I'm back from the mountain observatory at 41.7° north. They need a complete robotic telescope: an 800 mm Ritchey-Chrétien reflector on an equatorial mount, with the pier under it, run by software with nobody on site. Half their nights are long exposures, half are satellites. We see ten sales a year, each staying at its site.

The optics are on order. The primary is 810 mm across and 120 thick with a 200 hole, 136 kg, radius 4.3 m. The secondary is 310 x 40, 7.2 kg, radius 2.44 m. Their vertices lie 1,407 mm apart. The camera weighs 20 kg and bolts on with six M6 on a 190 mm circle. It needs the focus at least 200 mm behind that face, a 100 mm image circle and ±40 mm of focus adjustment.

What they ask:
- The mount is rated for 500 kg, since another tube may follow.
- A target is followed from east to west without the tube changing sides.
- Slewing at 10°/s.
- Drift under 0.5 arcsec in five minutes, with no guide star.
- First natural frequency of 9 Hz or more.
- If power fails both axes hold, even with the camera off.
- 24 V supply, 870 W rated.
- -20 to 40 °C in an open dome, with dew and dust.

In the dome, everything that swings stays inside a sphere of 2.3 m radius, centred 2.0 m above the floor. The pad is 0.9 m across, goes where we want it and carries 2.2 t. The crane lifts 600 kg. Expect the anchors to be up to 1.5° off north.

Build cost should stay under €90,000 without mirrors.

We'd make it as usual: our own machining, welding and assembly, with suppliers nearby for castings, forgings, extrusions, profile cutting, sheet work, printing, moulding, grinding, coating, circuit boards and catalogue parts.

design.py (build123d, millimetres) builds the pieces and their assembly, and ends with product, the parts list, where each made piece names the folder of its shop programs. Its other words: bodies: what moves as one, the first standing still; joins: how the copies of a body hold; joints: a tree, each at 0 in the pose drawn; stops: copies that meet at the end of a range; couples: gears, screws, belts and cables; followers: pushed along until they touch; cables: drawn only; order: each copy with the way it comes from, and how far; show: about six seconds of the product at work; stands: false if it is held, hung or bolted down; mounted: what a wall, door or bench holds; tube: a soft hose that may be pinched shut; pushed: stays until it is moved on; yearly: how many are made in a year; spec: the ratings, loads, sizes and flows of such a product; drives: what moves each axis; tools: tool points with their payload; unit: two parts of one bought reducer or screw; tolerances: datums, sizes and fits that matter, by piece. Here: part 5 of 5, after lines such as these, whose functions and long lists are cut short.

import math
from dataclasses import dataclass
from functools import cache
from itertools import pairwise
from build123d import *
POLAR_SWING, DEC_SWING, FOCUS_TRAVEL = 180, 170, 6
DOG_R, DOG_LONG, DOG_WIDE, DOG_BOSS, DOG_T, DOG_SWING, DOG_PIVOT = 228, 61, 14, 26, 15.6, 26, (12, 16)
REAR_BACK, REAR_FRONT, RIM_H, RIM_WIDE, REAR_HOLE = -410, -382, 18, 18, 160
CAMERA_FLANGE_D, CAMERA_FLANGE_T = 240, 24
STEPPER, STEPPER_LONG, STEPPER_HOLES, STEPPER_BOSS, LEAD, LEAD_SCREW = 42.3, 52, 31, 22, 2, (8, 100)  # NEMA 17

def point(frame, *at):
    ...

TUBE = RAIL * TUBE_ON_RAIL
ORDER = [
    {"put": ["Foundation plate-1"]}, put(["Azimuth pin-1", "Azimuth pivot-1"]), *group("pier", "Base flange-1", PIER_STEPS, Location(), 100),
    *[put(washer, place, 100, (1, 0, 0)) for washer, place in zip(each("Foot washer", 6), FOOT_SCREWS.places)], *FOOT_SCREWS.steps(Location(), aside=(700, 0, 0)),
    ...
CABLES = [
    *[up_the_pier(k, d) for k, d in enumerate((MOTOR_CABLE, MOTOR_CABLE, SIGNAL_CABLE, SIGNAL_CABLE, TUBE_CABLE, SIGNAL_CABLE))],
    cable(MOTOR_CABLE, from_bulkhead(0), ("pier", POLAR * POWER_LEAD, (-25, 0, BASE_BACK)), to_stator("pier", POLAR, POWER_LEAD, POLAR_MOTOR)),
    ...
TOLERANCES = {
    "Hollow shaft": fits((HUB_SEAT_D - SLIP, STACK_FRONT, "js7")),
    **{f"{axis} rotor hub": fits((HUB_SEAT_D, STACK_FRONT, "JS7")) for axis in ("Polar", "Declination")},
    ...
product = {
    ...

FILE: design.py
    # the stop pins meet their buffers 2 degrees beyond each end of the polar and the declination range;
    # the controller keeps the tube above the horizon, since below it the top ring can meet the pier
    "stops": [{"joint": "focus", "at": -FOCUS_TRAVEL, "between": ["Quill cap-1", "Focuser hub-1"]}, {"joint": "focus", "at": FOCUS_TRAVEL, "between": ["Quill-1", "Housing plate-1"]},
              {"joint": "dog", "at": -DOG_SWING, "between": ["Stop dog-1", "Stop buffer-1"]}, {"joint": "dog", "at": DOG_SWING, "between": ["Stop dog-1", "Stop buffer-2"]}],
    "couples": [{"follows": "focus motor", "drive": "focus", "ratio": -360 / LEAD, "between": ["Focus lead screw-1", "Focus lead nut-1"], "unit": True}],
    "followers": [{"joint": "dog", "between": ["Stop dog-1", "Polar stop pin-1"], "pushed": True}],
    "drives": [
        {"joint": "polar", "by": ["Polar motor stator-1", "Polar motor rotor-1"], "rated": 150, "peak": 400, "speed": 10, "brake": True},
        {"joint": "declination", "by": ["Declination motor stator-1", "Declination motor rotor-1"], "rated": 100, "peak": 250, "speed": 10, "brake": True},
        {"joint": "focus", "by": ["Focus motor-1", "Focus lead screw-1"], "rated": 200, "peak": 300, "speed": 2},
    ],
    "tools": [{"on": "Instrument flange-1", "at": point(TUBE, 0, 0, REAR_BACK - CAMERA_FLANGE_T), "payload_kg": 20}],  # the camera; the whole tube is the mount's payload
    "cables": CABLES,
    "order": ORDER,
    "show": [{"move": {"polar": 90, "declination": 0}, "seconds": 1.5}, {"move": {"polar": 45, "declination": -70, "focus": 4}, "seconds": 1.5},
             {"move": {"polar": 135, "declination": -40, "focus": -4}, "seconds": 2, "steady": True}, {"move": {"polar": 0, "declination": 0, "focus": 0}, "seconds": 2}],
    "tolerances": TOLERANCES,
    "stands": False,
    "mounted": ["Foundation plate-1"],
    "spec": {"grams": 1670000, "volts": 24, "watts": 870, "celsius": [-20, 40],
             "loads": [{"on": "Saddle-1", "newtons": 4900, "way": [0, 0, -1], "at": point(TUBE)}]},  # the mount's rating of 500 kg
}
